Subject: Control transformer for our starter cabinets

Hello,

We build motor starter cabinets and need an open-frame single-phase control transformer to feed contactor coils, relays and signal lamps. Our cabinets go to many countries, and we want to stock one type instead of nine. We take 20,000 a year.

It must connect to 208, 230, 380, 400, 440, 480, 550, 600 or 690 V, 50 or 60 Hz. We need 180 VA continuously: 120 VA at 115 or 230 V and, at the same time, 60 VA at 24 V. At full load each output must stay within 5% of nominal. When a large contactor pulls in (400 VA, power factor 0.5), the 230 V output must not fall below 85%. We fit fuses on both sides.

The space is 110 mm wide, 120 mm deep and 115 mm high from the panel. One person fits it at arm's length, so 3.2 kg is the limit. Some of our panels are drilled for M5 screws on 84 x 85 mm. Others carry a 35 x 7.5 rail to EN 60715, with end stops. It must fit both as delivered, and come off the rail with a screwdriver.

Wires are 0.5 to 4 mm², solid or stranded, connected with nothing but a screwdriver. The standard test finger must not touch live metal at the connections. Our earth lead ends in a 6.3 x 0.8 push-on receptacle (IEC 61210). The cabinet is dry, with air up to 40 °C, and the insulation must pass the tests of IEC 61558-2-2.

We are aiming for a factory cost of 25 euros. We assume that you have the usual transformer works: machining, moulding, coil winding, welding, presswork and coating, with suppliers for castings, springs, fasteners, extrusions and cut sheet.

Regards,
Purchasing, cabinet division

---

**What the nine supplies and three outputs ask**

The lowest supply sets the current and the highest sets the turns. Two 115 V windings at 0.52 A give 120 VA, in parallel for 115 V or in series for 230 V. One 24 V winding at 2.5 A gives 60 VA. With about 25 W of loss, the primary draws 205 / 208 = 0.99 A at 208 V, but only 0.3 A at 690 V.

One tapped 690 V winding in a single wire size fails on room. At 0.99 A it needs 0.53 mm wire for 1,566 turns, which is 21 layers and about 12 mm of build. The outputs and films do not fit in what is left.

So I split the primary into 400 V and 290 V windings, both of 0.40 mm wire. Wire links, which the installer clamps into the terminals, join them:

- 208 and 230 V: in parallel, like taps together.
- 380 and 400 V: the inner winding alone.
- 440 V and above: in series, on taps.

All windings start at 0 V and run in one sense, so linked windings are in phase.

**A core that fills the space without wasting steel**

A toroid would be lighter, but every turn must pass through the ring with a shuttle. A bobbin is wound open and then slid onto a leg, which suits 25 euros better.

An EI 84 core is the smaller candidate. To make up for its small window it needs a deep stack, and 60 mm already brings the terminals to the 120 mm limit. It then holds 282 cm³ of steel, against 276 cm³ for EI 96 with a 45 mm stack. I take EI 96: tongue 32 mm, windows 16 x 48 mm.

At 2.27 turns a volt, the flux density is 0.44 V / (4.44 x 50 Hz x 1,440 mm² x 0.97) = 1.42 T. More stack would save turns, but each millimetre adds about 46 g of steel and the mass is limited.

Interleaving some 87 sheets through the coil is slow. I stamp 0.5 mm M400-50A sheet, stack it into an E pack and an I pack, and TIG-weld the two outer joints in shallow grooves. There are no bolts. The price is three butted joints, which raise the no-load current.

**Fitting five windings beside a 32 mm leg**

The room from bobbin tube to window liner is 14.25 mm. Counted in whole layers without nesting:

| Winding | Turns | Layers | Wire |
|---|---|---|---|
| Inner primary | 908 | 9 | 0.40 |
| Outer primary | 658 | 8 | 0.40 |
| 115 V, twice | 281 each | 4 each | 0.40 |
| 24 V | 59 | 2 | 0.85 |

With films and outer tape this builds 13.9 mm, which leaves 0.36 mm. Current density stays under 4.5 A/mm² (2.5 A / 0.57 mm²).

Polyester films run unpierced from flange to flange, 0.4 mm thick between primary and secondary. Margin tape holds the outer primary 4 mm from the flanges and the secondaries 6.5 mm. The path round the barrier's edge is therefore 4 + 6.5 = 10.5 mm. The sleeved leads of these windings rise through gaps in the margins. Varnish fills and bonds the coil.

**Eighteen terminals from one mould**

The primary needs ten poles and the outputs eight, with the 24 V poles doubled. Separate terminal blocks would need brackets and screws. Instead the bobbin, in glass-filled PA6, carries a blade on each side of the yoke, and terminal housings snap over it.

One ten-pole and one eight-pole moulding would take two moulds. A two-pole housing in flame-retardant PA6 serves both rows: five in front, four behind. Supply and output bars then lie 74 mm apart. The front blade is 76 mm long. One of 62 mm, as at the rear, would leave the outermost snap arm at each end nothing to grip, and those housings carry up to 690 V.

A bare screw tip would cut fine strands, so each pole has a cage that lifts the wire against a tinned brass bar. The cage opens 4.2 mm. At 0.5 N m the M3 screw gives about 0.5 / (0.2 x 0.003) = 830 N, and that force closes within screw, cage and bar. The plastic takes the screwdriver's push and torque.

**One base for screws and rail**

A bought rail foot would add a part and its fixing. A 1.5 mm galvanised hat section does both jobs from one progressive die. Its feet have 5.8 x 11 mm slots on 84 x 85 mm. Its seat has two hooks for one rail lip and guides for a sliding PA6 latch behind the other. Three pressed lugs locate the rail in a 35.6 mm recess. In one of 35.3 mm, a rail at the wide end of its ±0.3 mm tolerance would have no play.

The latch reaches 2 mm behind the recess edge and moves 3.2 mm. Its spring, 0.35 mm wire with 14 coils at about 0.94 N/mm, gives 2.8 N at rest and 6 N when pulled back.

On a vertical panel the weight of 28 N acts about 43 mm from the lips, so tipping puts 28 x 43 / 35 = 34 N on the upper lip. The hooks should be uppermost. A unit fitted the other way up hangs on the latch, so the latch must be tested to hold this pull too.

**Processes at 20,000 a year**

- Presswork: packs, base, earth tab, bars and cages come from strip. Each formed piece keeps one thickness. The cage wraps its ends over each other, which gives thread length without thick metal.
- Moulding: bobbin, housing and latch. The bobbin's winding room opens to two slides. The housing's cage pockets open downward.
- Heading: the clamp screw is cold headed and its thread rolled.
- Winding: coil and films on one machine.

Enamelled wire, the clamp screws, the latch spring, films, die-cut liners, pressboard wedges and the label come from suppliers.

**Order of assembly**

1. Put bars and cages into the housings from below and screws from above. Hot-form the plastic over the screw heads and under the bars' wings.
2. Wind the coil.
3. Weld the E pack to the base and the earth tab to the yoke.
4. Slide the coil on, then push in the wedges from above and the liners from the rear, as the front blade bars the liners' way from above.
5. Press on the yoke and weld it.
6. Mask the earth tab, varnish and bake.
7. Push in the latch with its spring.
8. Key the housings into rows, snap them on, and solder leads and 24 V links.
9. Test and label.

**Check against the request**

- Supplies: met, all nine by taps and links. At 60 Hz the flux density falls to 1.42 x 50 / 60 = 1.18 T. The 600 V connection uses 608 V of winding, so outputs there are about 1% low.
- 180 VA as 120 + 60: to be tested for temperature rise; the current density stays under 4.5 A/mm². Neither output can take the whole 180 VA.
- Outputs within 5% at full load: met by calculation. Hot, on 400 V: 26 V x 0.964 - 2.5 A x 0.56 ohm = 23.7 V, and 124 V x 0.964 - 0.52 A x 11.3 ohm = 113.7 V from each 115 V winding. Even with the 1.3% lost on the 600 V connection, 23.3 V and 112.1 V stay above the limits of 22.8 V and 109.3 V. Off load the 24 V output is at 26 V, 8% high.
- Contactor pull-in: to be tested. The 1.74 A through about 33 ohm of hot winding resistance leaves about 215 V; the limit is 195.5 V, and leakage, still to be worked out, takes some of the difference.
- Size: met, 97.6 x 105 mm, and 103.5 mm from the panel on the rail (100.5 mm on screws), within 110 x 120 x 115 mm.
- Mass: met, 2.85 kg against 3.2 kg.
- M5 pattern: met, 5.8 mm wide slots on 84 x 85 mm.
- Rail: to be tested. A 35 mm rail has 0.6 mm of play in the recess, and one at the wide end of its ±0.3 mm tolerance has 0.3 mm. A 34.7 mm rail has 0.9 mm, which leaves the latch 2 - 0.9 = 1.1 mm of hold. Rails with 1.5 mm lips do not enter the 1.2 and 1.3 mm slots. The latch does not grip along the rail, so the end stops are needed.
- Release by screwdriver: to be tested. It takes 6 N plus friction, with the screwdriver slanted in past the rear terminals.
- Wires 0.5 to 4 mm²: throat 3.6 x 3.7 mm; clamping to be tested. Missed where windings are in parallel and a link shares the pole: two 4 mm² wires need 2 x 2.26 = 4.5 mm. Would the buyer accept 1.5 mm² for both there?
- Test finger: to be tested. No opening to live metal is wider than 6 mm, but the finger's tapered tip enters such a gap, and the solder tags lie only about 4.5 mm above the housings' open undersides. Its reach there must be worked out before release; if it touches, the undersides need a cover.
- Earth receptacle: met, 6.3 x 0.8 mm tab.
- 40 °C air and IEC 61558-2-2: to be tested.
- 25 euros: not costed. The welded core, the shared terminal mould and the combined base serve it.

Known trade-offs: the transformer is not short-circuit-proof and relies on the fuses. Their ratings, for each supply and output, are still to be worked out and given to the buyer. A failed unit is replaced whole.

design.py (build123d, millimetres) builds the pieces and their assembly, and ends with product, the parts list, where each made piece names the folder of its shop programs. Its other words: bodies: what moves as one, the first standing still; joins: how the copies of a body hold; joints: a tree, each at 0 in the pose drawn; stops: copies that meet at the end of a range; couples: gears, screws, belts and cables; springs: their two ends; order: each copy with the way it comes from, and how far; show: about six seconds of the product at work; in_place: wound, tied or threaded where it sits; limbs: a latch, tab or flap that bends as part of its piece; yearly: how many are made in a year; spec: the ratings, loads, sizes and flows of such a product; tools: tool points with their payload; harnesses: wires and cables with their ends, holds and runs, cut to length.

FILE: design.py
"""Single-phase control transformer, 180 VA, on a welded EI 96 core."""
from math import ceil, cos, radians, sin, tan

from build123d import *


DRAFT = 0.5

# Base: a hat of galvanised sheet
BASE_T, BASE_R, BEND_K = 1.5, 1.5, 0.38
BASE_W, BASE_D, BASE_CORNER = 96, 102, 3
SEAT_W, SEAT_D, SEAT_Z, SLOPE = 87, 61, 4.5, 60
SLOT_W, SLOT_L, SLOTS_X, SLOTS_Y = 5.8, 11, 84, 85  # for M5 screws
NOTCH_W, NOTCH_Y = 48, 29
SEAT_MID = SEAT_Z + BASE_T / 2

# Seat for a top-hat rail 35 x 7.5, EN 60715. It lies toward the hooks' foot, which so clears the panel while the unit is tilted on
RAIL_Y, RAIL_RECESS, RAIL_SLOT, RAIL_REACH = -4, 35.6, 1.2, 2
RAIL_FRONT, RAIL_REAR = RAIL_Y - RAIL_RECESS / 2, RAIL_Y + RAIL_RECESS / 2
TAB_R = 1.2  # inside radius of hooks, guides and keeper
HOOK_W, HOOK_L, HOOKS_X, HOOK_ROOT = 14, 6.5, 54, RAIL_FRONT - 3.9
HOOK_SLOT, HOOK_SLOPE, HOOK_FLARE = 1.3, 45, 12  # the flare opens the slot to 1.7 at its mouth
GUIDE_W, GUIDE_L, GUIDE_H, GUIDE_ROOT, GUIDE_SLOPE = 10.5, 7.5, 3.8, 20.4, 60  # for the latch
GUIDE_Y = RAIL_REAR + RAIL_REACH + GUIDE_W / 2  # leaves room for the rail's free lip while the other slides under the hooks
LUG_L, LUG_W, LUG_H, LUGS_X = 12, 3, 2, 68  # three bridges that keep the base square on the rail
LUGS = [(0, RAIL_FRONT - LUG_W / 2), *[(side * LUGS_X / 2, RAIL_REAR + LUG_W / 2) for side in (-1, 1)]]
KEEPER_W, KEEPER_Y, KEEPER_Z = 5, NOTCH_Y + TAB_R, 1.5  # tab that seats the spring and ends the latch's travel

# Rail latch and its spring. It is pushed in tail first from the rail's side, until two barbs snap out behind the guides
LATCH_W, LATCH_END, LATCH_Z, LATCH_TOP = 28, 39.5, 0.5, SEAT_Z - 0.15
LATCH_NOSE, LATCH_TRAVEL = RAIL_REAR - RAIL_REACH, 3.2
NOSE_Z, NOSE_LAND = SEAT_Z - RAIL_SLOT - 0.25, 0.3  # the nose's top falls toward its tip, to find its way under the lip
WING_W, WING_T, TAIL_Y, TAIL_TOP = 32.4, 2, 33, 3.3
CATCH_Y, CATCH_L, CATCH_T, CATCH_GAP = GUIDE_Y + GUIDE_W / 2, 10, 1.6, 1.2  # the barbed arms
CATCH_BARB, CATCH_RAMP = 1, 3
PRY_W, PRY_L, PRY_Y, LATCH_FLOOR = 8, 2.5, 35.5, 1.3  # screwdriver slot and pocket floor
SPRING_D, SPRING_WIRE, SPRING_L, SPRING_FREE, SPRING_COILS = 2.5, 0.35, 11, 14, 14
SPRING_END, SPRING_Z = KEEPER_Y - 0.1, LATCH_FLOOR + SPRING_D / 2  # its end meets the keeper's bend first
SPRING_Y = SPRING_END - SPRING_L

# EI 96 core
CORE_W, STACK, SHEET = 96, 45, 0.5
LEG, TONGUE, WINDOW_H = CORE_W / 6, CORE_W / 3, CORE_W / 2
CORE_HOLE, CORE_CORNER, SEAM_W, SEAM_DEPTH = 5.5, 2.5, 5, 0.5
CORE_Z = SEAT_Z + BASE_T
WINDOW_Z = CORE_Z + LEG
YOKE_Z = WINDOW_Z + WINDOW_H
LABEL_W, LABEL_D, LABEL_T = 60, 30, 0.1
WEDGE_W, WEDGE_H, WEDGE_T = 30, 14, 0.4  # jams in the taper of the bobbin's bore; its thickness is picked to suit the stack
LINER_L, LINER_H, LINER_T, SHEET_CORNER = 61, 47.8, 0.25, 1

# Bobbin, from its underside
BOBBIN_H, FLANGE_W, FLANGE_FRONT, FLANGE_REAR, FLANGE_T, FLANGE_CORNER = 47.8, 62.2, 38, 40, 1.6, 1.5
BORE_W, BORE_D = TONGUE + 0.8, STACK + 1  # at its ends, for the EI 96 tongue
TUBE_W, TUBE_D, TUBE_CORNER = 35, 49, 1.2
RIB_T, RIB_H, RIB_PITCH, RIBS, RIB_END = 1.5, 4.4, 9, 6, 36.5
PITCH = 7.5  # of the terminals and of the carrier's pockets
CARRIER_W, CARRIER_POCKETS, CARRIER_RIB, CARRIER_WALL, CARRIER_LIP = 61.6, 8, 1.1, 1.3, 1.2
BLADE_Y, BLADE_T, BLADE_Z, BLADE_TOP, POST_Y = 29.5, 2, 54.5, 64.5, 27.2
STRUT_T, STRUT_Y, STRUT_FOOT = 1.25, 29.3, 30  # between the pockets, struts carry the blade against the screwdriver's push
LEAD_SLOT, LEAD_SLOTS = 4.8, 6
LEAD_SLOT_Y = {-1: 24.8, 1: 31}  # where the slots begin; at the rear the flange stays shut over the inner primary

# Coil, from the tube outward: each winding is followed by its film. The three outputs share the 180 VA.
# The inner primary alone takes 380 and 400 V. Links at the terminals put the outer one in parallel with it for 208 and 230 V,
# and in series for 440 V (208 + 230), 480 V (400 + 208 to 290), 550 V (400 + 150), 600 V (400 + 208) and 690 V (400 + 290).
# Every winding starts at its 0 V end and is wound in the same sense, so that all are in phase when linked
TURNS_A_VOLT = 2.27  # 1.42 T at 50 Hz, and 90 V at most between two layers
# Volts off load, amps, bare wire, largest size over its enamel (IEC 60317, grade 1), and the taped margin at each end.
# The films run from flange to flange: 10.5 of creepage from primary to 115 V, 14.3 to 24 V, and 13 between the secondaries
WINDINGS = {
    "Inner primary": (400, 0.54, 0.4, 0.439, 0),
    "Outer primary": (290, 0.47, 0.4, 0.439, 4),
    "Inner 115 V secondary": (124, 0.52, 0.4, 0.439, 6.5),
    "Outer 115 V secondary": (124, 0.52, 0.4, 0.439, 6.5),
    "24 V secondary": (26, 2.5, 0.85, 0.909, 6.5),
}
FILMS = {"Primary film": 0.1, "Barrier": 0.4, "Inner film": 0.1, "Outer film": 0.2, "Wrap": 0.2}  # in plies of 0.05
LAYERS = [name for pair in zip(WINDINGS, FILMS) for name in pair]
P1, P2, S1, S2, S3 = WINDINGS
# Pole: net, winding, where the lead leaves it, and its length. The front row counts from left to right, then the rear row
LEADS = {1: ("PRI1 0V", P1, -17.5, -25.7, 30), 2: ("PRI1 208V", P1, -12.5, -26.5, 26), 3: ("PRI1 230V", P1, -10, -26.9, 24),
         4: ("PRI1 380V", P1, -5, -28.2, 21), 5: ("PRI1 400V", P1, -2.5, -28.4, 20),
         6: ("PRI2 0V", P2, 2.5, -30, 22), 7: ("PRI2 150V", P2, 5, -31, 22), 8: ("PRI2 208V", P2, 10, -31, 23),
         9: ("PRI2 230V", P2, 12.5, -31, 27), 10: ("PRI2 290V", P2, 17.5, -30.5, 29),
         11: ("SEC1 0V", S1, -20, 32.3, 25), 12: ("SEC1 115V", S1, -17.5, 33, 23), 13: ("SEC2 0V", S2, -11, 35.9, 20), 14: ("SEC2 115V", S2, -4, 36.4, 20),
         15: ("SEC3 0V", S3, 4, 38.6, 19), 17: ("SEC3 24V", S3, 18.5, 37, 19)}
LINKS, LINK_L = {15: 16, 17: 18}, 18  # the 24 V output has doubled poles, each pair joined by a soldered link
LEAD_GAP = 3  # the room that a sleeved lead takes in the margin tape
BULGE, CROWN = 1.12, 0.35  # the free ends of the coil build up faster than its sides, and arch
TAPE_T, TAPE_LAPS = 0.1, [(4.5, 7.5), (17.5, 19.5), (26, 34.5), (43, 44.5)]
FRINGE_SLITS, FRINGE_PITCH, FRINGE_SLIT = 21, 1.3, 0.2

# Two-pole terminal housing, from the foot of its front face
FRONT_MODULES, REAR_MODULES = 5, 4
HOUSING_W, HOUSING_D, HOUSING_H, SHOULDER_Z = 14.9, 23, 28, 23
SKIRT_T, BODY_Z, EAVES_Y, EAVES_Z = 1.3, 2.5, 26.7, 25.5
EAVES_LIP, EAVES_HOLE, EAVES_HOLE_Y = 0.8, 1.8, 24.4
SCREW_Y, COLLAR_D, CHEEK_Y = 9.5, 6.4, 8.5
BODY_X, PANEL_T = 0.3, 0.4  # the side panel stands out on the left and is sunk on the right, so that each housing keys into the next
PANEL_BACK, PANEL_FRONT = 20.5, [(1, SHOULDER_Z + 1), (1, 12.7), (6.5, 8.2), (6.5, 0)]
PANEL_PLAY = 0.05
MOUTH_W, MOUTH_H, MOUTH_Z = 4.4, 8.5, 13.25
THROAT_W, THROAT_H, FUNNEL_L = 3.6, 3.7, 5
ARM_W, ARM_ROOT, ARM_TOP, ARM_TIP, BARB = 5.9, 14, 16.6, 2, 0.6
BARB_LAND, BARB_PLAY, ROOT_PLAY = 0.25, 0.45, 0.25  # room for draft and varnish, under the blade and at the arm's stiff root
ARM_RIB_W, ARM_RIB_H, ARM_RIB_TIP = 4.5, 1.3, 0.2  # stiffens the arm, and keeps the housing from tipping back
CHANNEL_W, CHANNEL_Z = 5.6, 7.5
POCKET_W, POCKET_L, POCKET_Z = 6, 7.7, 22.2
NECK_W, NECK_Y, LEG_SLOT, BAR_PLAY, HOLLOW_Y, WALL = 3.9, 12.9, 1.45, 0.3, 16.8, 1.3
STAKE_W, STAKE_L = 1.2, 2.5  # two pads a pole, hot-formed under the wings of the bar
HEAD_BORE, SHANK_BORE = 5, 3.3  # the step between them takes the screwdriver's push
DRIVER_BORE, LIP_T, RIM_H = 4, 1.5, 0.9  # a rim on the collar, hot-formed into a lip that keeps the screw
MARKER_W, MARKER_L, MARKER_DEPTH = 5.2, 3.8, 4.3  # pocket for a marker tag
TERMINAL_Y = BLADE_Y + HOUSING_D
TERMINAL_Z = WINDOW_Z + BLADE_TOP - ARM_ROOT

# Clamp: cage, current bar and M3 screw, for 0.5 to 4 mm2
CAGE_T, CAGE_R, CAGE_W, CAGE_L, LAP_GAP, LAP_END = 0.8, 0.4, 5.4, 7, 0.25, 1.85
OPENING, AS_SET = 4.2, 1.2  # between floor and bar: fully open, and as it stands
BAR_T, BAR_R, BAR_W, BAR_Z, BAR_TIP = 1, 0.8, 3.2, 15, 6.1
LEG_Y, LEG_W, LEG_Z, LEG_TOP = 14.9, 5.4, 9.5, 13.7
TAG_Z, TAG_TIP, TAG_HOLE, TAG_HOLE_Y = 7, 7, 1.2, 8.8
THREAD, THREAD_PITCH, SCREW_L, SHANK_D = 3, 0.5, 7.5, 2.7
POINT_D, POINT_L = 2.3, 1  # plain: both laps are on full thread with conductors up to 2.9 across, and it runs out when fully open
HEAD_D, HEAD_H, HEAD_R, DRIVE_W, DRIVE_DEPTH = 4.7, 2.1, 0.3, 0.8, 1
THROAT_Z, HEAD_Z = BAR_Z - THROAT_H / 2, BAR_Z + BAR_T + SCREW_L

# Earth tab with a 6.3 x 0.8 flat connector, IEC 61210, from its lower front corner
EARTH_T, EARTH_R, EARTH_W, EARTH_H, EARTH_LEAN = 0.8, 1.2, 15, 8.4, 35
EARTH_Y, EARTH_Z, EARTH_SHOULDER = 7, YOKE_Z + 10.3, 0.6
FLAT_W, FLAT_L, FLAT_Y, FLAT_CHAMFER, FLAT_HOLE, FLAT_HOLE_AT = 6.3, 8, 10.7, 1, 1.7, 3.7
EAR_W, EAR_L = 6, 7.4
DIMPLE_D, DIMPLE_H, DIMPLE_HOLE, DIMPLE_Y, DIMPLE_Z = 4.6, 0.8, 2.4, 7.4, 4.1
EYE_D = 2.2


def strip(points, thickness, radius):
    """Section of a bent strip, from the corners of its middle line and its inside radius."""
    with BuildSketch(mode=Mode.PRIVATE) as section:
        with BuildLine():
            FilletPolyline(*points, radius=radius + thickness / 2)
        trace(line_width=thickness)
    return section.sketch


def span(x0, x1, y0, y1):
    """Corners of a rectangle."""
    return [(x0, y0), (x1, y0), (x1, y1), (x0, y1)]


def outline(points):
    """Face inside these corners, whichever way round they run."""
    face = Face(Wire.make_polygon(points))
    return face if face.normal_at().Z > 0 else -face


def drafted(sketch, plane, depth, angle=DRAFT):
    """Body that narrows by the draft as it leaves the plane."""
    with BuildPart(mode=Mode.PRIVATE) as body:
        extrude(sketch.sketch, depth, taper=angle)
    return plane * body.part


def downward(z):
    return Plane((0, 0, z), (-1, 0, 0), (0, 0, -1))


def tab_line(root, length, drop, slope, flare=0):
    """Middle line of a tab of this flat length that is lanced from the seat, steps down, and runs on, falling by the flare."""
    down, back = radians(slope), radians(slope - flare)
    first, second = ((TAB_R + BASE_T / 2) * tan(angle / 2) for angle in (down, back))
    run = length - (down + back) * (TAB_R + BEND_K * BASE_T) - drop / sin(down) + first + 2 * second
    knee, z = root + first + drop / tan(down), SEAT_MID - drop
    return [(root - 1, SEAT_MID), (root + first, SEAT_MID), (knee, z), (knee + run * cos(down - back), z - run * sin(down - back))]


def hook_line():
    return tab_line(HOOK_ROOT, HOOK_L, BASE_T + HOOK_SLOT, HOOK_SLOPE, HOOK_FLARE)


def guide_line():
    return tab_line(-GUIDE_ROOT, GUIDE_L, GUIDE_H, GUIDE_SLOPE)


def keeper_line():
    return [(NOTCH_Y - 1, SEAT_MID), (KEEPER_Y + BASE_T / 2, SEAT_MID), (KEEPER_Y + BASE_T / 2, KEEPER_Z)]


def base_line():
    """Middle line of the base, from the edge of the seat to the tip of the rear feet."""
    return [(SEAT_D / 2, SEAT_MID), (SEAT_D / 2 + SEAT_Z / tan(radians(SLOPE)), BASE_T / 2), (BASE_D / 2, BASE_T / 2)]


def make_base():
    half = base_line()
    flare = SEAT_Z / sin(radians(SLOPE)) / 2 - (BASE_R + BASE_T / 2) * tan(radians(SLOPE / 2))
    slope = Plane((0, -(half[0][0] + half[1][0]) / 2, CORE_Z / 2), (1, 0, 0), (0, -sin(radians(SLOPE)), cos(radians(SLOPE))))
    with BuildPart() as base:
        with BuildSketch(Plane.YZ):
            add(strip([(-y, z) for y, z in half[::-1]] + half, BASE_T, BASE_R))
        extrude(amount=BASE_W / 2, both=True)
        fillet(base.edges().filter_by(Axis.Z), BASE_CORNER)
        # The seat is narrower than the core, which leaves a corner for the weld
        with BuildSketch(slope):
            add(outline([(BASE_W / 2, -flare), (BASE_W / 2, BASE_D), (SEAT_W / 2, BASE_D), (SEAT_W / 2, flare)]))
            mirror(about=Plane.YZ)
        margin = extrude(amount=SEAT_D / 2, both=True, mode=Mode.SUBTRACT)
        mirror(margin, Plane.XZ, mode=Mode.SUBTRACT)
        with BuildSketch():
            with GridLocations(SLOTS_X, SLOTS_Y, 2, 2):
                SlotOverall(SLOT_L, SLOT_W, rotation=90)
            add(outline(span(-NOTCH_W / 2, NOTCH_W / 2, NOTCH_Y, BASE_D)))
            with Locations((0, HOOK_ROOT + HOOK_L / 2)), GridLocations(HOOKS_X, 0, 2, 1):
                Rectangle(HOOK_W, HOOK_L)
            with Locations((0, GUIDE_Y)), GridLocations(2 * GUIDE_ROOT - GUIDE_L, 0, 2, 1):
                Rectangle(GUIDE_L, GUIDE_W)
        extrude(amount=CORE_Z, mode=Mode.SUBTRACT)
        fillet([e for e in base.edges().filter_by(Axis.Z).group_by(Axis.Y)[-1] if abs(e.center().X) < NOTCH_W / 2 + 1], BASE_CORNER)
        # Lugs and fixed hooks for the rail, two guides for the latch, and its keeper
        for x, y in LUGS:
            for z, mode in ((SEAT_Z, Mode.ADD), (CORE_Z, Mode.SUBTRACT)):
                with BuildSketch(Plane.XZ.offset(-y)), Locations((x, z)):
                    Trapezoid(LUG_L, LUG_H, 45, rotation=180, align=(Align.CENTER, Align.MIN))
                extrude(amount=LUG_W / 2, both=True, mode=mode)
        with BuildSketch(Plane.YZ.offset(-HOOKS_X / 2), Plane.YZ.offset(HOOKS_X / 2)):
            add(strip(hook_line(), BASE_T, TAB_R))
        extrude(amount=HOOK_W / 2, both=True)
        with BuildSketch(Plane.XZ.offset(-GUIDE_Y)):
            add(strip(guide_line(), BASE_T, TAB_R))
            mirror(about=Plane.YZ)
        extrude(amount=GUIDE_W / 2, both=True)
        with BuildSketch(Plane.YZ):
            add(strip(keeper_line(), BASE_T, TAB_R))
        extrude(amount=KEEPER_W / 2, both=True)
    return base.part


def make_latch():
    side, ramp, stop = LATCH_W / 2, NOSE_Z - NOSE_LAND - LATCH_Z, KEEPER_Y - LATCH_TRAVEL
    arm, wing_end = side - CATCH_T, CATCH_Y - CATCH_GAP
    with BuildPart() as latch:
        with BuildSketch(Plane.YZ):
            add(outline([(LATCH_NOSE, NOSE_Z), (LATCH_NOSE, LATCH_Z + ramp), (LATCH_NOSE + ramp, LATCH_Z), (LATCH_END, LATCH_Z), (LATCH_END, TAIL_TOP),
                         (TAIL_Y, TAIL_TOP), (TAIL_Y - 1, LATCH_TOP), (RAIL_REAR, LATCH_TOP), (RAIL_REAR, SEAT_Z - RAIL_SLOT)]))
        extrude(amount=side, both=True)
        fillet(latch.edges().filter_by(Axis.Z).group_by(Axis.Y)[-1], 1.5)
        with BuildSketch(Plane.XY.offset(LATCH_TOP)):
            add(outline(span(-WING_W / 2, WING_W / 2, RAIL_REAR, wing_end)))
        extrude(amount=-WING_T)
        with BuildSketch(Plane.XY.offset(LATCH_Z)):
            add(outline([(side, CATCH_Y), (side + CATCH_BARB, CATCH_Y), (side + CATCH_BARB, CATCH_Y + 0.5), (side, CATCH_Y + 0.5 + CATCH_RAMP)]))
            mirror(about=Plane.YZ)
        extrude(amount=TAIL_TOP - LATCH_Z)
        # Spring channel; behind it the keeper's way, open at the tail, so that the keeper picks up the spring as the latch goes in
        with BuildSketch(Plane.XY.offset(LATCH_TOP)):
            add(outline(span(0, SPRING_D / 2 + 0.2, SPRING_Y, stop)))
            add(outline(span(0, KEEPER_W / 2 + 0.4, stop, LATCH_END)))
            add(outline(span(KEEPER_W / 2 + 2, arm - CATCH_GAP - 1.5, RAIL_REAR + 2, TAIL_Y - 1.5)))
            mirror(about=Plane.YZ)
        extrude(amount=LATCH_FLOOR - LATCH_TOP, mode=Mode.SUBTRACT)
        chamfer([e for e in latch.edges().filter_by(Axis.X).group_by(Axis.Z)[-1] if abs(e.center().Y - stop) < 0.01], 0.7)
        # Slots that free the barbed arms, and one for the screwdriver
        with BuildSketch():
            add(outline(span(arm - CATCH_GAP, arm, wing_end, CATCH_Y + CATCH_L)))
            add(outline(span(arm, side, wing_end, CATCH_Y)))
            mirror(about=Plane.YZ)
            with Locations((0, PRY_Y)):
                RectangleRounded(PRY_W, PRY_L, 0.5)
        extrude(amount=LATCH_TOP, mode=Mode.SUBTRACT)
    return latch.part


def make_spring():
    with BuildPart() as spring:
        with BuildSketch():
            Circle(SPRING_D / 2)
            Circle(SPRING_D / 2 - SPRING_WIRE, mode=Mode.SUBTRACT)
        extrude(amount=SPRING_L)
    return spring.part


def cut_seam_and_holes(*seams):
    """The shallow grooves in which the packs are welded, and two corner holes."""
    radius = SEAM_W**2 / (8 * SEAM_DEPTH) + SEAM_DEPTH / 2
    with BuildSketch(mode=Mode.PRIVATE) as cuts:
        with Locations(*[(0, z) for z in seams]), GridLocations(CORE_W + 2 * (radius - SEAM_DEPTH), 0, 2, 1):
            Circle(radius)
        with Locations((0, LEG / 2)), GridLocations(CORE_W - LEG, 0, 2, 1):
            Circle(CORE_HOLE / 2)
    return cuts.sketch


def make_e_pack():
    with BuildPart() as pack:
        with BuildSketch(Plane.XZ) as sheet:
            Rectangle(CORE_W, LEG + WINDOW_H, align=(Align.CENTER, Align.MIN))
            fillet(sheet.vertices().group_by(Axis.Y)[0], CORE_CORNER)
            with Locations((0, LEG + WINDOW_H / 2)), GridLocations(TONGUE + LEG, 0, 2, 1):
                Rectangle(LEG, WINDOW_H, mode=Mode.SUBTRACT)
            add(cut_seam_and_holes(SEAM_W / 2, LEG + WINDOW_H), mode=Mode.SUBTRACT)
        extrude(amount=STACK / 2, both=True)
    return pack.part


def make_i_pack():
    with BuildPart() as pack:
        with BuildSketch(Plane.XZ):
            Rectangle(CORE_W, LEG, align=(Align.CENTER, Align.MIN))
            add(cut_seam_and_holes(0), mode=Mode.SUBTRACT)
        extrude(amount=STACK / 2, both=True)
    return pack.part


def make_sheet(width, length, thickness):
    with BuildPart() as sheet:
        with BuildSketch():
            RectangleRounded(width, length, SHEET_CORNER)
        extrude(amount=thickness)
    return sheet.part


def make_wedge():
    return make_sheet(WEDGE_W, WEDGE_H, WEDGE_T)


def make_liner():
    return make_sheet(LINER_L, LINER_H, LINER_T)


def make_label():
    return make_sheet(LABEL_W, LABEL_D, LABEL_T)


def turn(build):
    """Plan of the coil at this build above the tube."""
    a, c = TUBE_W / 2 + build, TUBE_D / 2 + BULGE * build
    corner = (a - TUBE_D / 2 * tan(radians(DRAFT)) - 0.02 * build, c - 0.1 - CROWN * build)
    with BuildSketch(mode=Mode.PRIVATE) as plan:
        with BuildLine():
            Polyline((corner[0], -corner[1]), (a, 0), corner)
            Polyline((-corner[0], -corner[1]), (-a, 0), (-corner[0], corner[1]))
            for side in (-1, 1):
                ThreePointArc((-corner[0], side * corner[1]), (0, side * c), (corner[0], side * corner[1]))
        make_face()
        fillet([v for v in plan.vertices() if abs(v.Y) > 1], TUBE_CORNER + build)
    return plan.sketch


def turns(winding):
    return round(WINDINGS[winding][0] * TURNS_A_VOLT)


def coil_end(layer):
    """How far a layer stands from either face of the bobbin."""
    return FLANGE_T + (WINDINGS[layer][-1] if layer in WINDINGS else 0)


def depth(layer):
    """A film's thickness, or a winding's whole layers of wire, counted with no nesting."""
    if layer in FILMS:
        return FILMS[layer]
    over = WINDINGS[layer][3]
    return over * ceil(turns(layer) / ((BOBBIN_H - 2 * coil_end(layer)) // over))


def builds(layer):
    """Build at the inside and at the outside of a layer."""
    inside = sum(map(depth, LAYERS[:LAYERS.index(layer)]))
    return inside, inside + depth(layer)


def band(inside, outside, z0, z1):
    with BuildPart(mode=Mode.PRIVATE) as ring:
        with BuildSketch(Plane.XY.offset(z0)):
            add(turn(outside))
            add(turn(inside), mode=Mode.SUBTRACT)
        extrude(amount=z1 - z0)
    return ring.part


def make_layer(layer):
    return band(*builds(layer), coil_end(layer), BOBBIN_H - coil_end(layer))


def make_film(film):
    """Film from flange to flange, and on it two bands of margin tape, as high as the winding that goes between them."""
    winding, top = LAYERS[LAYERS.index(film) + 1], BOBBIN_H - FLANGE_T
    with BuildPart() as insulation:
        add(band(*builds(winding), FLANGE_T, coil_end(winding)))
        add(band(*builds(winding), BOBBIN_H - coil_end(winding), top))
        # The tape is laid round the sleeves of the leads; they lie in plain gaps
        with BuildSketch(Plane.XY.offset(top)), Locations(*[(x, y) for _, of, x, y, _ in LEADS.values() if of == winding]):
            Rectangle(LEAD_GAP, 3 * depth(winding))
        extrude(amount=-BOBBIN_H / 2, mode=Mode.SUBTRACT)
        add(make_layer(film))
    return insulation.part


def make_wrap():
    inside, outside = builds("Wrap")
    with BuildPart() as wrap:
        add(band(inside, outside, 0, BOBBIN_H))
        # Where the coil bulges past the front of the flanges, the tape runs over their edges; the lower edge is fringed
        with BuildSketch(Plane.XY, Plane.XY.offset(BOBBIN_H - FLANGE_T)):
            add(outline(span(-CORE_W / 2, CORE_W / 2, -FLANGE_FRONT, STACK)))
        extrude(amount=FLANGE_T, mode=Mode.SUBTRACT)
        with BuildSketch(), GridLocations(FRINGE_PITCH, 0, FRINGE_SLITS, 1):
            Rectangle(FRINGE_SLIT, 2 * STACK)
        extrude(amount=FLANGE_T, mode=Mode.SUBTRACT)
        for low, high in TAPE_LAPS:
            add(band(outside, outside + TAPE_T, low, high))
    return wrap.part


def make_bobbin():
    tip, fall = FLANGE_REAR, tan(radians(DRAFT))
    tip_t = FLANGE_T - tip * fall
    with BuildPart() as bobbin:
        with BuildSketch(Plane.YZ):
            add(outline([(0, 0), (tip, 0), (tip, tip_t), (0, FLANGE_T)]))
            add(outline([(0, BOBBIN_H - FLANGE_T), (tip, BOBBIN_H - tip_t), (tip, BOBBIN_H), (0, BOBBIN_H)]))
        extrude(amount=FLANGE_W / 2, both=True)
        # Gussets under the lower flange
        with BuildSketch(mode=Mode.PRIVATE) as gussets:
            add(outline(span(-(RIBS - 1) * RIB_PITCH / 2 - RIB_T, (RIBS - 1) * RIB_PITCH / 2 + RIB_T, BORE_D / 2, BORE_D / 2 + RIB_T)))
            with Locations((0, BORE_D / 2)), GridLocations(RIB_PITCH, 0, RIBS, 1):
                Rectangle(RIB_T, RIB_END - BORE_D / 2, align=(Align.CENTER, Align.MIN))
        add(drafted(gussets, downward(0), RIB_H, 1))
        with BuildSketch(Plane.YZ):
            add(outline([(BORE_D / 2 + RIB_T, -RIB_H), (RIB_END, -RIB_H), (RIB_END, 0)]))
        extrude(amount=FLANGE_W / 2, both=True, mode=Mode.SUBTRACT)
        # Terminal carrier: a wall along the yoke, a blade, and a pocket for each snap arm between them
        with BuildSketch(Plane.XY.offset(BOBBIN_H)):
            add(outline(span(-CARRIER_W / 2, CARRIER_W / 2, BORE_D / 2, BLADE_Y)))
        extrude(amount=BLADE_TOP + CARRIER_LIP - BOBBIN_H, taper=DRAFT)
        with BuildSketch(mode=Mode.PRIVATE) as pockets:
            with Locations((0, BORE_D / 2 + CARRIER_WALL)), GridLocations(PITCH, 0, CARRIER_POCKETS, 1):
                Rectangle(PITCH - CARRIER_RIB, BLADE_Y - BLADE_T - BORE_D / 2 - CARRIER_WALL, align=(Align.CENTER, Align.MIN))
        add(drafted(pockets, downward(BLADE_TOP), BLADE_TOP - BOBBIN_H), mode=Mode.SUBTRACT)
        with BuildSketch(Plane.YZ):
            add(outline(span(BORE_D / 2 + CARRIER_WALL, tip, BLADE_TOP, BLADE_TOP + CARRIER_LIP)))
            add(outline([(POST_Y, BOBBIN_H), (tip, BOBBIN_H - (tip - POST_Y) * fall), (tip, BLADE_Z), (POST_Y, BLADE_Z)]))
        extrude(amount=FLANGE_W / 2, both=True, mode=Mode.SUBTRACT)
        with BuildSketch(*[Plane.YZ.offset(at.position.X) for at in GridLocations(PITCH, 0, CARRIER_POCKETS - 1, 1)]):
            add(outline([(POST_Y, BOBBIN_H - FLANGE_T / 2), (STRUT_FOOT, BOBBIN_H - FLANGE_T / 2), (STRUT_Y, BLADE_Z), (POST_Y, BLADE_Z)]))
        extrude(amount=STRUT_T / 2, both=True)
        mirror(about=Plane.XZ)
        with BuildSketch(Plane.XY.offset(BOBBIN_H)):
            for side, start in LEAD_SLOT_Y.items():
                with Locations((0, side * start)), GridLocations(PITCH, 0, LEAD_SLOTS, 1):
                    Trapezoid(LEAD_SLOT + 0.4, tip - start, 89, rotation=90 + 90 * side, align=(Align.CENTER, Align.MAX))
        extrude(amount=-FLANGE_T, mode=Mode.SUBTRACT)
        with BuildSketch(Plane.XY.offset(-RIB_H)), Locations((0, (FLANGE_REAR - FLANGE_FRONT) / 2)):
            RectangleRounded(FLANGE_W, FLANGE_FRONT + FLANGE_REAR, FLANGE_CORNER)
        extrude(amount=2 * BOBBIN_H, mode=Mode.INTERSECT)
        # In front, one more pocket past each end of the flange takes the outermost arms; it stays above the window liners
        with BuildSketch(Plane.XY.offset(BLADE_Z)), Locations((0, -(BORE_D / 2 + BLADE_Y) / 2)), GridLocations((CARRIER_POCKETS + 1) * PITCH, 0, 2, 1):
            Rectangle(PITCH + CARRIER_RIB, BLADE_Y - BORE_D / 2 - 2 * (BLADE_Z - BOBBIN_H) * fall)
        extrude(amount=BLADE_TOP - BLADE_Z, taper=DRAFT)
        with BuildSketch(mode=Mode.PRIVATE) as end_pockets:
            with Locations((0, -BORE_D / 2 - CARRIER_WALL)), GridLocations((CARRIER_POCKETS + 1) * PITCH, 0, 2, 1):
                Rectangle(PITCH - CARRIER_RIB, BLADE_Y - BLADE_T - BORE_D / 2 - CARRIER_WALL, align=(Align.CENTER, Align.MAX))
        add(drafted(end_pockets, downward(BLADE_TOP), BLADE_TOP - BOBBIN_H), mode=Mode.SUBTRACT)
        with BuildSketch():
            add(turn(0))
        extrude(amount=BOBBIN_H)
        with BuildSketch(mode=Mode.PRIVATE) as bore:
            Rectangle(BORE_W, BORE_D)
        for end in (Plane.XY, downward(BOBBIN_H)):
            add(drafted(bore, end, BOBBIN_H / 2), mode=Mode.SUBTRACT)
    return bobbin.part


def housing_entries():
    """The funnels for the wires."""
    with BuildPart(mode=Mode.PRIVATE) as entry:
        for y, z, width, height, corner in ((0, MOUTH_Z, MOUTH_W, MOUTH_H, 0.1), (FUNNEL_L, THROAT_Z, THROAT_W, THROAT_H, 1)):
            with BuildSketch(Plane.XZ.offset(-y)), Locations((PITCH / 2, z)):
                RectangleRounded(width, height, corner)
        loft(ruled=True)
        extrude(entry.faces().sort_by(Axis.Y)[-1], SCREW_Y - CAGE_L / 2 - FUNNEL_L)
        mirror(about=Plane.YZ)
    return entry.part


def housing_pockets():
    """From below: lead channel, cage pocket, neck and slot for the bar, and the hollow behind them."""
    rear, roof = LEG_Y + LEG_SLOT / 2, HOUSING_H - WALL
    with BuildPart(mode=Mode.PRIVATE) as pockets:
        for width, y0, y1, top in ((CHANNEL_W, SKIRT_T, HOUSING_D + 0.5, CHANNEL_Z),
                                   (POCKET_W, SCREW_Y - POCKET_L / 2, SCREW_Y + POCKET_L / 2, POCKET_Z),
                                   (NECK_W, NECK_Y, rear, roof),
                                   (POCKET_W, LEG_Y - LEG_SLOT / 2, rear, LEG_TOP + BAR_PLAY),
                                   (CHANNEL_W, HOLLOW_Y, HOUSING_D - WALL, roof)):
            with BuildSketch(), Locations((PITCH / 2, 0)):
                add(outline(span(-width / 2, width / 2, y0, y1)))
            extrude(amount=top, taper=DRAFT)
        mirror(about=Plane.YZ)
    return pockets.part


def housing_recess():
    """Left half of the room under the eaves, and of the gap in front of the barbed arms, which spring on the blade's lower edge."""
    back, half, fall = HOUSING_D, HOUSING_W / 2 + PANEL_T, tan(radians(DRAFT))
    front, arm = back + (BLADE_TOP - BOBBIN_H - half / 2) * fall, back + BLADE_T + half / 2 * fall
    barb_z, spread = ARM_ROOT - (BLADE_TOP - BLADE_Z) - BARB_PLAY, (BLADE_TOP - BLADE_Z) * fall
    with BuildSketch(mode=Mode.PRIVATE) as recess:
        add(outline(span(back, EAVES_Y + 1, ARM_TOP, EAVES_Z - EAVES_LIP)))
        add(outline(span(back, EAVES_Y - EAVES_LIP, ARM_TOP, EAVES_Z)))
        add(outline([(front, ARM_ROOT), (front - spread, BODY_Z + 1), (back - 1, BODY_Z), (back - 1, 0), (arm + 0.4, 0), (arm + 0.4, ARM_TIP),
                     (arm + spread - BARB, barb_z - BARB_LAND), (arm + spread - BARB, barb_z), (arm + spread, barb_z), (arm + ROOT_PLAY, ARM_ROOT)]))
    return drafted(recess, Plane.YZ.offset(-half), half)


def make_housing(staked=True):
    with BuildPart() as housing:
        with BuildSketch(Plane.YZ.offset(BODY_X)) as profile:
            add(outline([(0, 0), (SKIRT_T, 0), (SCREW_Y, BODY_Z), (HOUSING_D, BODY_Z), (HOUSING_D, ARM_TIP), (EAVES_Y - 0.3, ARM_TIP),
                         (EAVES_Y, ARM_TOP), (EAVES_Y, HOUSING_H), (CHEEK_Y + 0.1, HOUSING_H), (CHEEK_Y, SHOULDER_Z), (0, SHOULDER_Z)]))
            fillet(profile.vertices().group_by(Axis.X)[0].sort_by(Axis.Y)[0], 1)
        extrude(amount=HOUSING_W / 2, both=True)
        for side, play, mode in ((-1, 0, Mode.ADD), (1, PANEL_PLAY, Mode.SUBTRACT)):
            with BuildSketch(Plane.YZ.offset(BODY_X + side * HOUSING_W / 2)):
                add(outline([*[(y - play, z) for y, z in PANEL_FRONT], (PANEL_BACK + play, 0), (PANEL_BACK + play, EAVES_Z - play),
                             (EAVES_Y, EAVES_Z - play), (EAVES_Y, HOUSING_H), (CHEEK_Y, HOUSING_H)]))
                add(profile.sketch_local, mode=Mode.INTERSECT)
            extrude(amount=PANEL_T, dir=(-1, 0, 0), mode=mode)
        # Eaves with a lip and a hole at each pole, and two arms that snap over the carrier's blade
        add([housing_recess(), housing_recess().mirror(Plane.YZ)], mode=Mode.SUBTRACT)
        with BuildSketch(mode=Mode.PRIVATE) as holes, Locations((0, EAVES_HOLE_Y)), GridLocations(PITCH, 0, 2, 1):
            Circle(EAVES_HOLE / 2)
        add(drafted(holes, downward(HOUSING_H), HOUSING_H - EAVES_Z + EAVES_LIP, 1), mode=Mode.SUBTRACT)
        with BuildSketch(), Locations((0, HOUSING_D + 1)), GridLocations(PITCH, 0, 3, 1):
            Rectangle(PITCH - ARM_W, EAVES_Y - HOUSING_D, align=(Align.CENTER, Align.MIN))
        extrude(amount=ARM_ROOT, taper=DRAFT, mode=Mode.SUBTRACT)
        with BuildSketch(Plane.YZ.offset(-PITCH / 2), Plane.YZ.offset(PITCH / 2)):
            add(outline([(EAVES_Y - 0.5, ARM_TIP), (EAVES_Y + ARM_RIB_TIP, ARM_TIP), (EAVES_Y + ARM_RIB_H, ARM_ROOT),
                         (EAVES_Y + ARM_RIB_H + 0.1, ARM_TOP), (EAVES_Y - 0.5, ARM_TOP)]))
        extrude(amount=ARM_RIB_W / 2, both=True)
        # Screw collars and marker pockets
        with BuildSketch(mode=Mode.PRIVATE) as notch:
            add(outline(span(-PITCH / 4, PITCH / 4, CHEEK_Y - 1, SCREW_Y + COLLAR_D / 2 - 1)))
        add(drafted(notch, downward(HOUSING_H), HOUSING_H - SHOULDER_Z, 1), mode=Mode.SUBTRACT)
        with BuildSketch(Plane.XY.offset(SHOULDER_Z)), Locations((0, SCREW_Y)), GridLocations(PITCH, 0, 2, 1):
            Circle(COLLAR_D / 2)
        extrude(amount=HOUSING_H - SHOULDER_Z, taper=DRAFT)
        with BuildSketch(mode=Mode.PRIVATE) as markers, Locations((0, SKIRT_T + MARKER_L / 2)), GridLocations(PITCH, 0, 2, 1):
            RectangleRounded(MARKER_W, MARKER_L, 0.5)
        add(drafted(markers, downward(SHOULDER_Z), MARKER_DEPTH, 1), mode=Mode.SUBTRACT)
        add(housing_pockets(), mode=Mode.SUBTRACT)
        add(housing_entries(), mode=Mode.SUBTRACT)
        with BuildSketch(mode=Mode.PRIVATE) as wells, Locations((0, SCREW_Y)), GridLocations(PITCH, 0, 2, 1):
            Circle(HEAD_BORE / 2)
        add(drafted(wells, downward(HOUSING_H), HOUSING_H - HEAD_Z), mode=Mode.SUBTRACT)
        with Locations((0, SCREW_Y, HEAD_Z)), GridLocations(PITCH, 0, 2, 1):
            Hole(SHANK_BORE / 2, HEAD_Z - POCKET_Z)
        with BuildSketch(Plane.XY.offset(HOUSING_H)), Locations((0, SCREW_Y)), GridLocations(PITCH, 0, 2, 1):
            Circle(COLLAR_D / 2 - 0.05)
            Circle((DRIVER_BORE if staked else HEAD_BORE) / 2, mode=Mode.SUBTRACT)
        extrude(amount=-LIP_T if staked else RIM_H)
        # The pads hang behind the bar's slot until they are pressed into it
        with BuildSketch(Plane.XY.offset(CHANNEL_Z)), GridLocations(PITCH, 0, 2, 1), GridLocations(POCKET_W - STAKE_W, 0, 2, 1):
            with Locations((0, LEG_Y if staked else (LEG_Y + LEG_SLOT / 2 + HOLLOW_Y) / 2)):
                Rectangle(STAKE_W, LEG_SLOT if staked else HOLLOW_Y - LEG_Y - LEG_SLOT / 2)
        extrude(amount=LEG_Z - CHANNEL_Z if staked else -STAKE_L, taper=0 if staked else DRAFT)
    return housing.part


def cage_line():
    """Middle line of the cage, from the top of its floor: the two ends lap to make the roof."""
    x, floor, roof = (CAGE_W - CAGE_T) / 2, -CAGE_T / 2, OPENING + BAR_T + CAGE_T / 2
    lap = roof + CAGE_T + LAP_GAP
    return [(LAP_END, roof), (-x, roof), (-x, floor), (x, floor), (x, lap), (-CAGE_W / 2, lap)]


def make_cage():
    with BuildPart() as cage:
        with BuildSketch(Plane.XZ):
            add(strip(cage_line(), CAGE_T, CAGE_R))
        extrude(amount=CAGE_L / 2, both=True)
        with Locations((0, 0, OPENING)):
            Cylinder(THREAD / 2, OPENING, align=(Align.CENTER, Align.CENTER, Align.MIN), mode=Mode.SUBTRACT)
    return cage.part


def bar_line():
    """Middle line of the current bar: clamping arm, leg and solder tag."""
    return [(BAR_TIP, BAR_Z + BAR_T / 2), (LEG_Y, BAR_Z + BAR_T / 2), (LEG_Y, TAG_Z + BAR_T / 2), (TAG_TIP, TAG_Z + BAR_T / 2)]


def make_bar():
    with BuildPart() as bar:
        with BuildSketch(Plane.YZ):
            add(strip(bar_line(), BAR_T, BAR_R))
        extrude(amount=BAR_W / 2, both=True)
        with BuildSketch(Plane.XZ.offset(-LEG_Y)):
            add(outline(span(-LEG_W / 2, LEG_W / 2, LEG_Z, LEG_TOP)))
        extrude(amount=BAR_T / 2, both=True)
        with Locations((0, TAG_HOLE_Y, TAG_Z)):
            Cylinder(TAG_HOLE / 2, 2 * BAR_T, mode=Mode.SUBTRACT)
    return bar.part


def make_screw():
    with BuildPart() as screw:
        with BuildSketch(Plane.XZ) as half:
            add(outline([(0, 0), (POINT_D / 2, 0), (POINT_D / 2, POINT_L), (THREAD / 2, POINT_L + 0.3), (THREAD / 2, SCREW_L - THREAD_PITCH),
                         (SHANK_D / 2, SCREW_L - THREAD_PITCH), (SHANK_D / 2, SCREW_L), (HEAD_D / 2, SCREW_L), (HEAD_D / 2, SCREW_L + HEAD_H), (0, SCREW_L + HEAD_H)]))
            fillet(half.vertices().group_by(Axis.X)[-1], HEAD_R)
        revolve(axis=Axis.Z)
        with Locations((0, 0, SCREW_L + HEAD_H)):
            Box(HEAD_D, DRIVE_W, 2 * DRIVE_DEPTH, mode=Mode.SUBTRACT)
    return screw.part


def make_earth_tab():
    """Lies with its plate on z = 0; the dimple and the leaning tabs go below it."""
    lean, mid = radians(EARTH_LEAN), EARTH_T / 2
    reach = (EARTH_R + mid) * tan(lean / 2)
    corner = EARTH_H + reach
    root = reach + EARTH_SHOULDER
    tabs = Plane((0, corner, mid), (1, 0, 0), (0, sin(lean), cos(lean)))
    with BuildPart() as tab:
        with BuildSketch(Plane.YZ):
            add(strip([(0, mid), (corner, mid), (corner + root * cos(lean), mid - root * sin(lean))], EARTH_T, EARTH_R))
        extrude(amount=EARTH_W)
        with BuildSketch(tabs) as fingers:
            add(outline(span(FLAT_Y - FLAT_W / 2, FLAT_Y + FLAT_W / 2, root, root + FLAT_L)))
            chamfer(fingers.vertices().group_by(Axis.Y)[-1], FLAT_CHAMFER)
            add(outline(span(0, EAR_W, root, root + EAR_L - EAR_W / 2)))
            with Locations((EAR_W / 2, root + EAR_L - EAR_W / 2)):
                Circle(EAR_W / 2)
            with Locations((FLAT_Y, root + FLAT_HOLE_AT)):
                Circle(FLAT_HOLE / 2, mode=Mode.SUBTRACT)
        extrude(amount=mid, both=True)
        with Locations((DIMPLE_Y, DIMPLE_Z, -DIMPLE_H / 2)):
            Cone(DIMPLE_D / 2, DIMPLE_D / 2 + DIMPLE_H, DIMPLE_H)
            with Locations((0, 0, EARTH_T)):
                Cone(DIMPLE_D / 2, DIMPLE_D / 2 + DIMPLE_H, DIMPLE_H, mode=Mode.SUBTRACT)
        with Locations((DIMPLE_Y, DIMPLE_Z)):
            Hole(DIMPLE_HOLE / 2)
        with Locations(Location((FLAT_Y, EARTH_H, mid), (-EARTH_LEAN / 3, 0, 0))):
            Hole(EYE_D / 2)
    return tab.part


def row(modules, side):
    """Places of the housings of the front (-1) or rear (1) row, from left to right."""
    return [Location((2 * PITCH * (i - (modules - 1) / 2), side * TERMINAL_Y, TERMINAL_Z), (0, 0, 90 + 90 * side)) for i in range(modules)]

MODULES = row(FRONT_MODULES, -1) + row(REAR_MODULES, 1)
POLES = [Pos(x * PITCH / 2, 0, 0) * module for module in MODULES for x in (-1, 1)]
COIL = Pos(0, 0, WINDOW_Z)

if __name__ == "__main__":
    housing, cage, bar, screw, wedge, liner = make_housing(), make_cage(), make_bar(), make_screw(), make_wedge(), make_liner()
    assembly = Compound(children=[
        Pos(0, 0, CORE_Z) * make_e_pack(),  # E pack-1
        Pos(0, 0, YOKE_Z) * make_i_pack(),  # I pack-1
        Pos(0, 0, 0) * make_base(),  # Base-1
        Pos(0, 0, 0) * make_latch(),  # Rail latch-1
        Location((0, SPRING_Y, SPRING_Z), (-90, 0, 0)) * make_spring(),  # Latch spring-1
        Location(Plane.YZ.offset(CORE_W / 2 + DIMPLE_H)) * Pos(EARTH_Y, EARTH_Z) * make_earth_tab(),  # Earth tab-1
        Pos(0, 0, YOKE_Z + LEG) * make_label(),  # Label-1
        COIL * make_bobbin(),  # Bobbin-1
        COIL * make_layer("Inner primary"),  # Inner primary-1
        COIL * make_film("Primary film"),  # Primary film-1
        COIL * make_layer("Outer primary"),  # Outer primary-1
        COIL * make_film("Barrier"),  # Barrier-1
        COIL * make_layer("Inner 115 V secondary"),  # Inner 115 V secondary-1
        COIL * make_film("Inner film"),  # Inner film-1
        COIL * make_layer("Outer 115 V secondary"),  # Outer 115 V secondary-1
        COIL * make_film("Outer film"),  # Outer film-1
        COIL * make_layer("24 V secondary"),  # 24 V secondary-1
        COIL * make_wrap(),  # Wrap-1
        *[Rot(0, 0, a) * Location((0, -STACK / 2, WINDOW_Z + BOBBIN_H - WEDGE_H / 2), (90, 0, 0)) * wedge for a in (0, 180)],  # Wedge
        *[Rot(0, 0, a + 90) * Location((0, CORE_W / 2 - LEG, WINDOW_Z + LINER_H / 2), (90, 0, 0)) * liner for a in (0, 180)],  # Window liner
        *[module * housing for module in MODULES],  # Terminal housing
        *[pole * bar for pole in POLES],  # Current bar
        *[pole * Pos(0, SCREW_Y, BAR_Z - AS_SET) * cage for pole in POLES],  # Clamp cage
        *[pole * Pos(0, SCREW_Y, BAR_Z + BAR_T) * screw for pole in POLES],  # Clamp screw
    ])


def made(name, material, finish, **more):
    return {name: {"folder": name.lower().replace(" ", "_").replace("-", "_"), "material": material, "finish": finish, **more}}


def solder(pole, y, way):
    """A wire's end on the underside of a pole's tag; it leaves downward, and toward the coil (way 1) or away from it."""
    at = (POLES[pole - 1] * Pos(0, y, TAG_Z)).position
    return {"on": f"Current bar-{pole}", "by": "solder", "at": list(at), "out": [0, -way * at.Y / abs(at.Y), -1.2]}


def lead(pole, net, winding, x, y, length):
    """A winding's end or tap in its glass sleeve: up through margin and flange, and across to the solder tag of its pole."""
    _, amps, wire, _, margin = WINDINGS[winding]
    return {"name": f"Lead {pole}", "after": "@front row" if y < 0 else "@rear row",
            "ends": {"coil": {"on": f"{winding}-1", "by": "lead", "at": [x, y, WINDOW_Z + BOBBIN_H - coil_end(winding)], "out": [0, 0 if margin else -0.5, 1]},
                     "tag": solder(pole, TAG_HOLE_Y, 1)},
            "runs": [{"via": ["coil", length, "tag"], "cover": "grey sleeve"}],
            "wires": [[net, "coil.1", "tag.1", f"AWG{20 if wire > 0.5 else 26} PTFE grey", amps]]}


def link(first, second):
    """Joins the tags of two like poles, under the rib between them."""
    net, winding, *_ = LEADS[first]
    return {"name": f"Link {first}", "after": "@rear row", "ends": {"a": solder(first, TAG_TIP + 0.5, -0.3), "b": solder(second, TAG_TIP + 0.5, -0.3)},
            "runs": [["a", LINK_L, "b"]], "wires": [[net, "a.1", "b.1", "AWG22 PTFE grey", WINDINGS[winding][1]]]}


def clamp(n, pole):
    """Turning the screw clockwise draws the cage up to the bar."""
    # Past the open end the screw climbs out of its thread and stays captive under the lip
    at, per_mm = list((pole * Pos(0, SCREW_Y, BAR_Z)).position), 360 / THREAD_PITCH
    return [{"name": f"screw {n}", "type": "hinge", "on": "frame", "moves": f"screw {n}", "at": at, "axis": [0, 0, -1],
             "range": [(AS_SET - OPENING) * per_mm, AS_SET * per_mm]},
            {"name": f"cage {n}", "type": "slide", "on": "frame", "moves": f"cage {n}", "at": at, "axis": [0, 0, 1], "range": [AS_SET - OPENING, AS_SET]}]


def barb(name, side):
    """One of the latch's two arms, which bend inward to pass the guides."""
    x0, x1 = sorted(side * x for x in (LATCH_W / 2 - CATCH_T - CATCH_GAP / 2, WING_W / 2))
    return {"name": name, "of": "Rail latch-1", "box": [[x0, CATCH_Y - CATCH_GAP / 2, 0], [x1, CATCH_Y + CATCH_L, SEAT_Z]],
            "at": [side * (LATCH_W - CATCH_T) / 2, CATCH_Y + CATCH_L, SPRING_Z], "axis": [0, 0, -side], "range": [0, 5]}


def terminal_steps(m):
    poles = (2 * m - 1, 2 * m)
    return [*[{"group": f"clamp {n}", "steps": [{"put": [f"Clamp cage-{n}"]},
                                                {"put": [f"Current bar-{n}"], "from": [0, 1 if m <= FRONT_MODULES else -1, 0], "travel": 12}]} for n in poles],
            {"group": f"terminal {m}", "steps": [{"put": [f"Terminal housing-{m}"]}, *[{"put": [f"@clamp {n}"], "from": [0, 0, -1], "travel": 30} for n in poles],
                                                 {"put": [f"Clamp screw-{n}" for n in poles], "from": [0, 0, 1], "travel": 15}]}]


def row_steps(name, modules):
    """The terminals of a row are keyed together side by side, and snapped on as one."""
    keyed = [{"put": [f"@terminal {m}"], "from": [1, 0, 0], "travel": 5} for m in modules[1:]]
    return [*[step for m in modules for step in terminal_steps(m)],
            {"group": name, "steps": [{"put": [f"@terminal {modules[0]}"]}, *keyed]}, {"put": [f"@{name}"], "from": [0, 0, 1], "travel": 20}]


COIL_COPIES = ["Bobbin-1", *[f"{name}-1" for name in LAYERS]]
NUMBERS = range(1, len(POLES) + 1)
product = {
    "name": "Control transformer 180 VA",
    "yearly": 20000,
    "pieces": {
        **made("E pack", "electrical steel M400-50A", "steel"),
        **made("I pack", "electrical steel M400-50A", "steel"),
        **made("Base", "galvanised steel DX51D", "zinc steel"),
        **made("Rail latch", "PA6", "#c9c59a plastic"),
        **made("Latch spring", "stainless steel 304", "stainless steel"),
        **made("Earth tab", "galvanised steel DX51D", "zinc steel"),
        **made("Label", "polyester film", "white plastic"),
        **made("Bobbin", "PA6-GF30 V0", "#6b3535 plastic"),
        **{name: piece for winding in WINDINGS for name, piece in made(winding, "copper winding", "copper").items()},
        **made("Primary film", "insulation winding", "#e9e4d0 plastic"),
        **made("Barrier", "insulation winding", "#e9e4d0 plastic"),
        **made("Inner film", "insulation winding", "#e9e4d0 plastic"),
        **made("Outer film", "insulation winding", "#e9e4d0 plastic"),
        **made("Wrap", "insulation winding", "#f4f4ee plastic"),
        **made("Wedge", "pressboard", "#a98452 plastic"),
        **made("Window liner", "polyester film", "#d8d6cc plastic"),
        **made("Terminal housing", "PA6 V0", "#dcdcd4 plastic", set=True),
        **made("Current bar", "brass C260", "tin"),
        **made("Clamp cage", "steel DC01", "zinc steel", threads=[{"male": False, "d": THREAD, "pitch": THREAD_PITCH, "from": [0, 0, OPENING + BAR_T], "to": [0, 0, OPENING + BAR_T + 2 * CAGE_T + LAP_GAP]}]),
        **made("Clamp screw", "bolt steel 23MnB4", "zinc steel", threads=[{"male": True, "d": THREAD, "pitch": THREAD_PITCH, "from": [0, 0, POINT_L], "to": [0, 0, SCREW_L - THREAD_PITCH]}]),
    },
    "bodies": {"frame": ["E pack-1"], "latch": ["Rail latch-1"],
               **{f"screw {n}": [f"Clamp screw-{n}"] for n in NUMBERS}, **{f"cage {n}": [f"Clamp cage-{n}"] for n in NUMBERS}},
    "joins": [
        # TIG seams across the sheets, and a plug weld in the earth tab's dimple.
        # The packs are welded in their two outer grooves only; the centre leg is butted
        ["I pack-1", "E pack-1", "weld"], ["Base-1", "E pack-1", "weld"], ["Earth tab-1", "I pack-1", "weld"],
        *[[outer, inner, "glue"] for inner, outer in zip(COIL_COPIES, COIL_COPIES[1:])],
        ["Bobbin-1", "E pack-1", "glue"],
        *[[f"{name}-{n}", "E pack-1", "glue"] for name in ("Wedge", "Window liner") for n in (1, 2)],
        # The label is self-adhesive
        ["Label-1", "I pack-1", "glue"],
        *[[f"Terminal housing-{m + 1}", "Bobbin-1", "snap"] for m in range(len(MODULES))],
        *[[f"Terminal housing-{(n + 1) // 2}", f"Current bar-{n}", "stake"] for n in NUMBERS],
    ],
    "joints": [{"name": "latch", "type": "slide", "on": "frame", "moves": "latch", "at": [0, GUIDE_Y, SPRING_Z], "axis": [0, 1, 0], "range": [0, LATCH_TRAVEL]},
               *[joint for n, pole in zip(NUMBERS, POLES) for joint in clamp(n, pole)]],
    "couples": [{"follows": f"cage {n}", "drive": f"screw {n}", "ratio": THREAD_PITCH / 360, "between": [f"Clamp cage-{n}", f"Clamp screw-{n}"]} for n in NUMBERS],
    "limbs": [barb("left barb", -1), barb("right barb", 1)],
    "stops": [{"joint": "latch", "at": 0, "between": ["right barb", "Base-1"]}, {"joint": "latch", "at": LATCH_TRAVEL, "between": ["Rail latch-1", "Base-1"]},
              *[{"joint": f"cage {n}", "at": at, "between": [f"Clamp cage-{n}", f"Current bar-{n}"]} for n in NUMBERS for at in (AS_SET - OPENING, AS_SET)]],
    "springs": [{"copy": "Latch spring-1", "from": ["latch", [0, SPRING_Y, SPRING_Z]], "to": ["frame", [0, SPRING_END, SPRING_Z]]}],
    "order": [
        {"put": ["Base-1"]},
        {"put": ["E pack-1"], "from": [0, 0, 1], "travel": 20},
        {"group": "coil", "steps": [{"put": ["Bobbin-1"]}, *[{"put": [copy], "in_place": "wound"} for copy in COIL_COPIES[1:]]]},
        {"put": ["@coil"], "from": [0, 0, 1], "travel": 60},
        {"put": ["Wedge-1", "Wedge-2"], "from": [0, 0, 1], "travel": 70},
        {"put": ["Window liner-1", "Window liner-2"], "from": [0, 1, 0], "travel": 75},
        {"group": "yoke", "steps": [{"put": ["I pack-1"]}, {"put": ["Earth tab-1"], "from": [1, 0, 0], "travel": 15}]},
        {"put": ["@yoke"], "from": [0, 0, 1], "travel": 25},
        {"group": "latch", "steps": [{"put": ["Rail latch-1"]}, {"put": ["Latch spring-1"], "from": [0, 0, 1], "travel": 10}]},
        {"put": ["@latch"], "path": [[0, -16, 0], [0, 0, -10]]},
        *row_steps("front row", range(1, FRONT_MODULES + 1)),
        *row_steps("rear row", range(FRONT_MODULES + 1, len(MODULES) + 1)),
        {"put": ["Label-1"], "from": [0, 0, 1], "travel": 20},
    ],
    "harnesses": [*[lead(pole, *entry) for pole, entry in LEADS.items()], *[link(*poles) for poles in LINKS.items()]],
    "show": [{"move": {f"screw {n}": (AS_SET - OPENING) * 360 / THREAD_PITCH for n in NUMBERS}, "seconds": 2},
             {"move": {f"screw {n}": AS_SET * 360 / THREAD_PITCH for n in NUMBERS}, "seconds": 2.5},
             {"move": {"latch": LATCH_TRAVEL}, "seconds": 0.8}, {"move": {"latch": 0}, "seconds": 0.5}],
    # Volts are those of the highest tap, amps and fault current those of the 24 V output; fuses and the earth lead are the installer's.
    # On a rail (35 x 7.5 only) it stands between the installer's end stops. It leaves it by tilting and sliding off the hooks, not straight
    "spec": {"volts": 690, "amps": 2.5, "watts": 180, "hz": 50, "ka": 0.05, "watts_lost": 25, "cooling": "AN", "ip": 0, "grams": 2850, "size": [98, 105, 101],
             "swap": {"pull": [0, 0, 1], "grip": "E pack-1", "release": "latch", "live": False, "tools": True},
             "work": [{"drive": "screw 1", "by": "hand", "out": "cage 1", "travel": OPENING}],
             "loads": [{"joint": "screw 1", "newton_metres": 0.5}, *[{"on": f"Clamp screw-{n}", "newtons": 100, "way": [0, 0, -1]} for n in (1, 5)]],
             "mates": [["Base-1", "DIN foot", [0, RAIL_Y, SEAT_Z], [0, 0, -1]], ["E pack-1", "EI core 96"], ["Bobbin-1", "EI bobbin 96"]]},
}
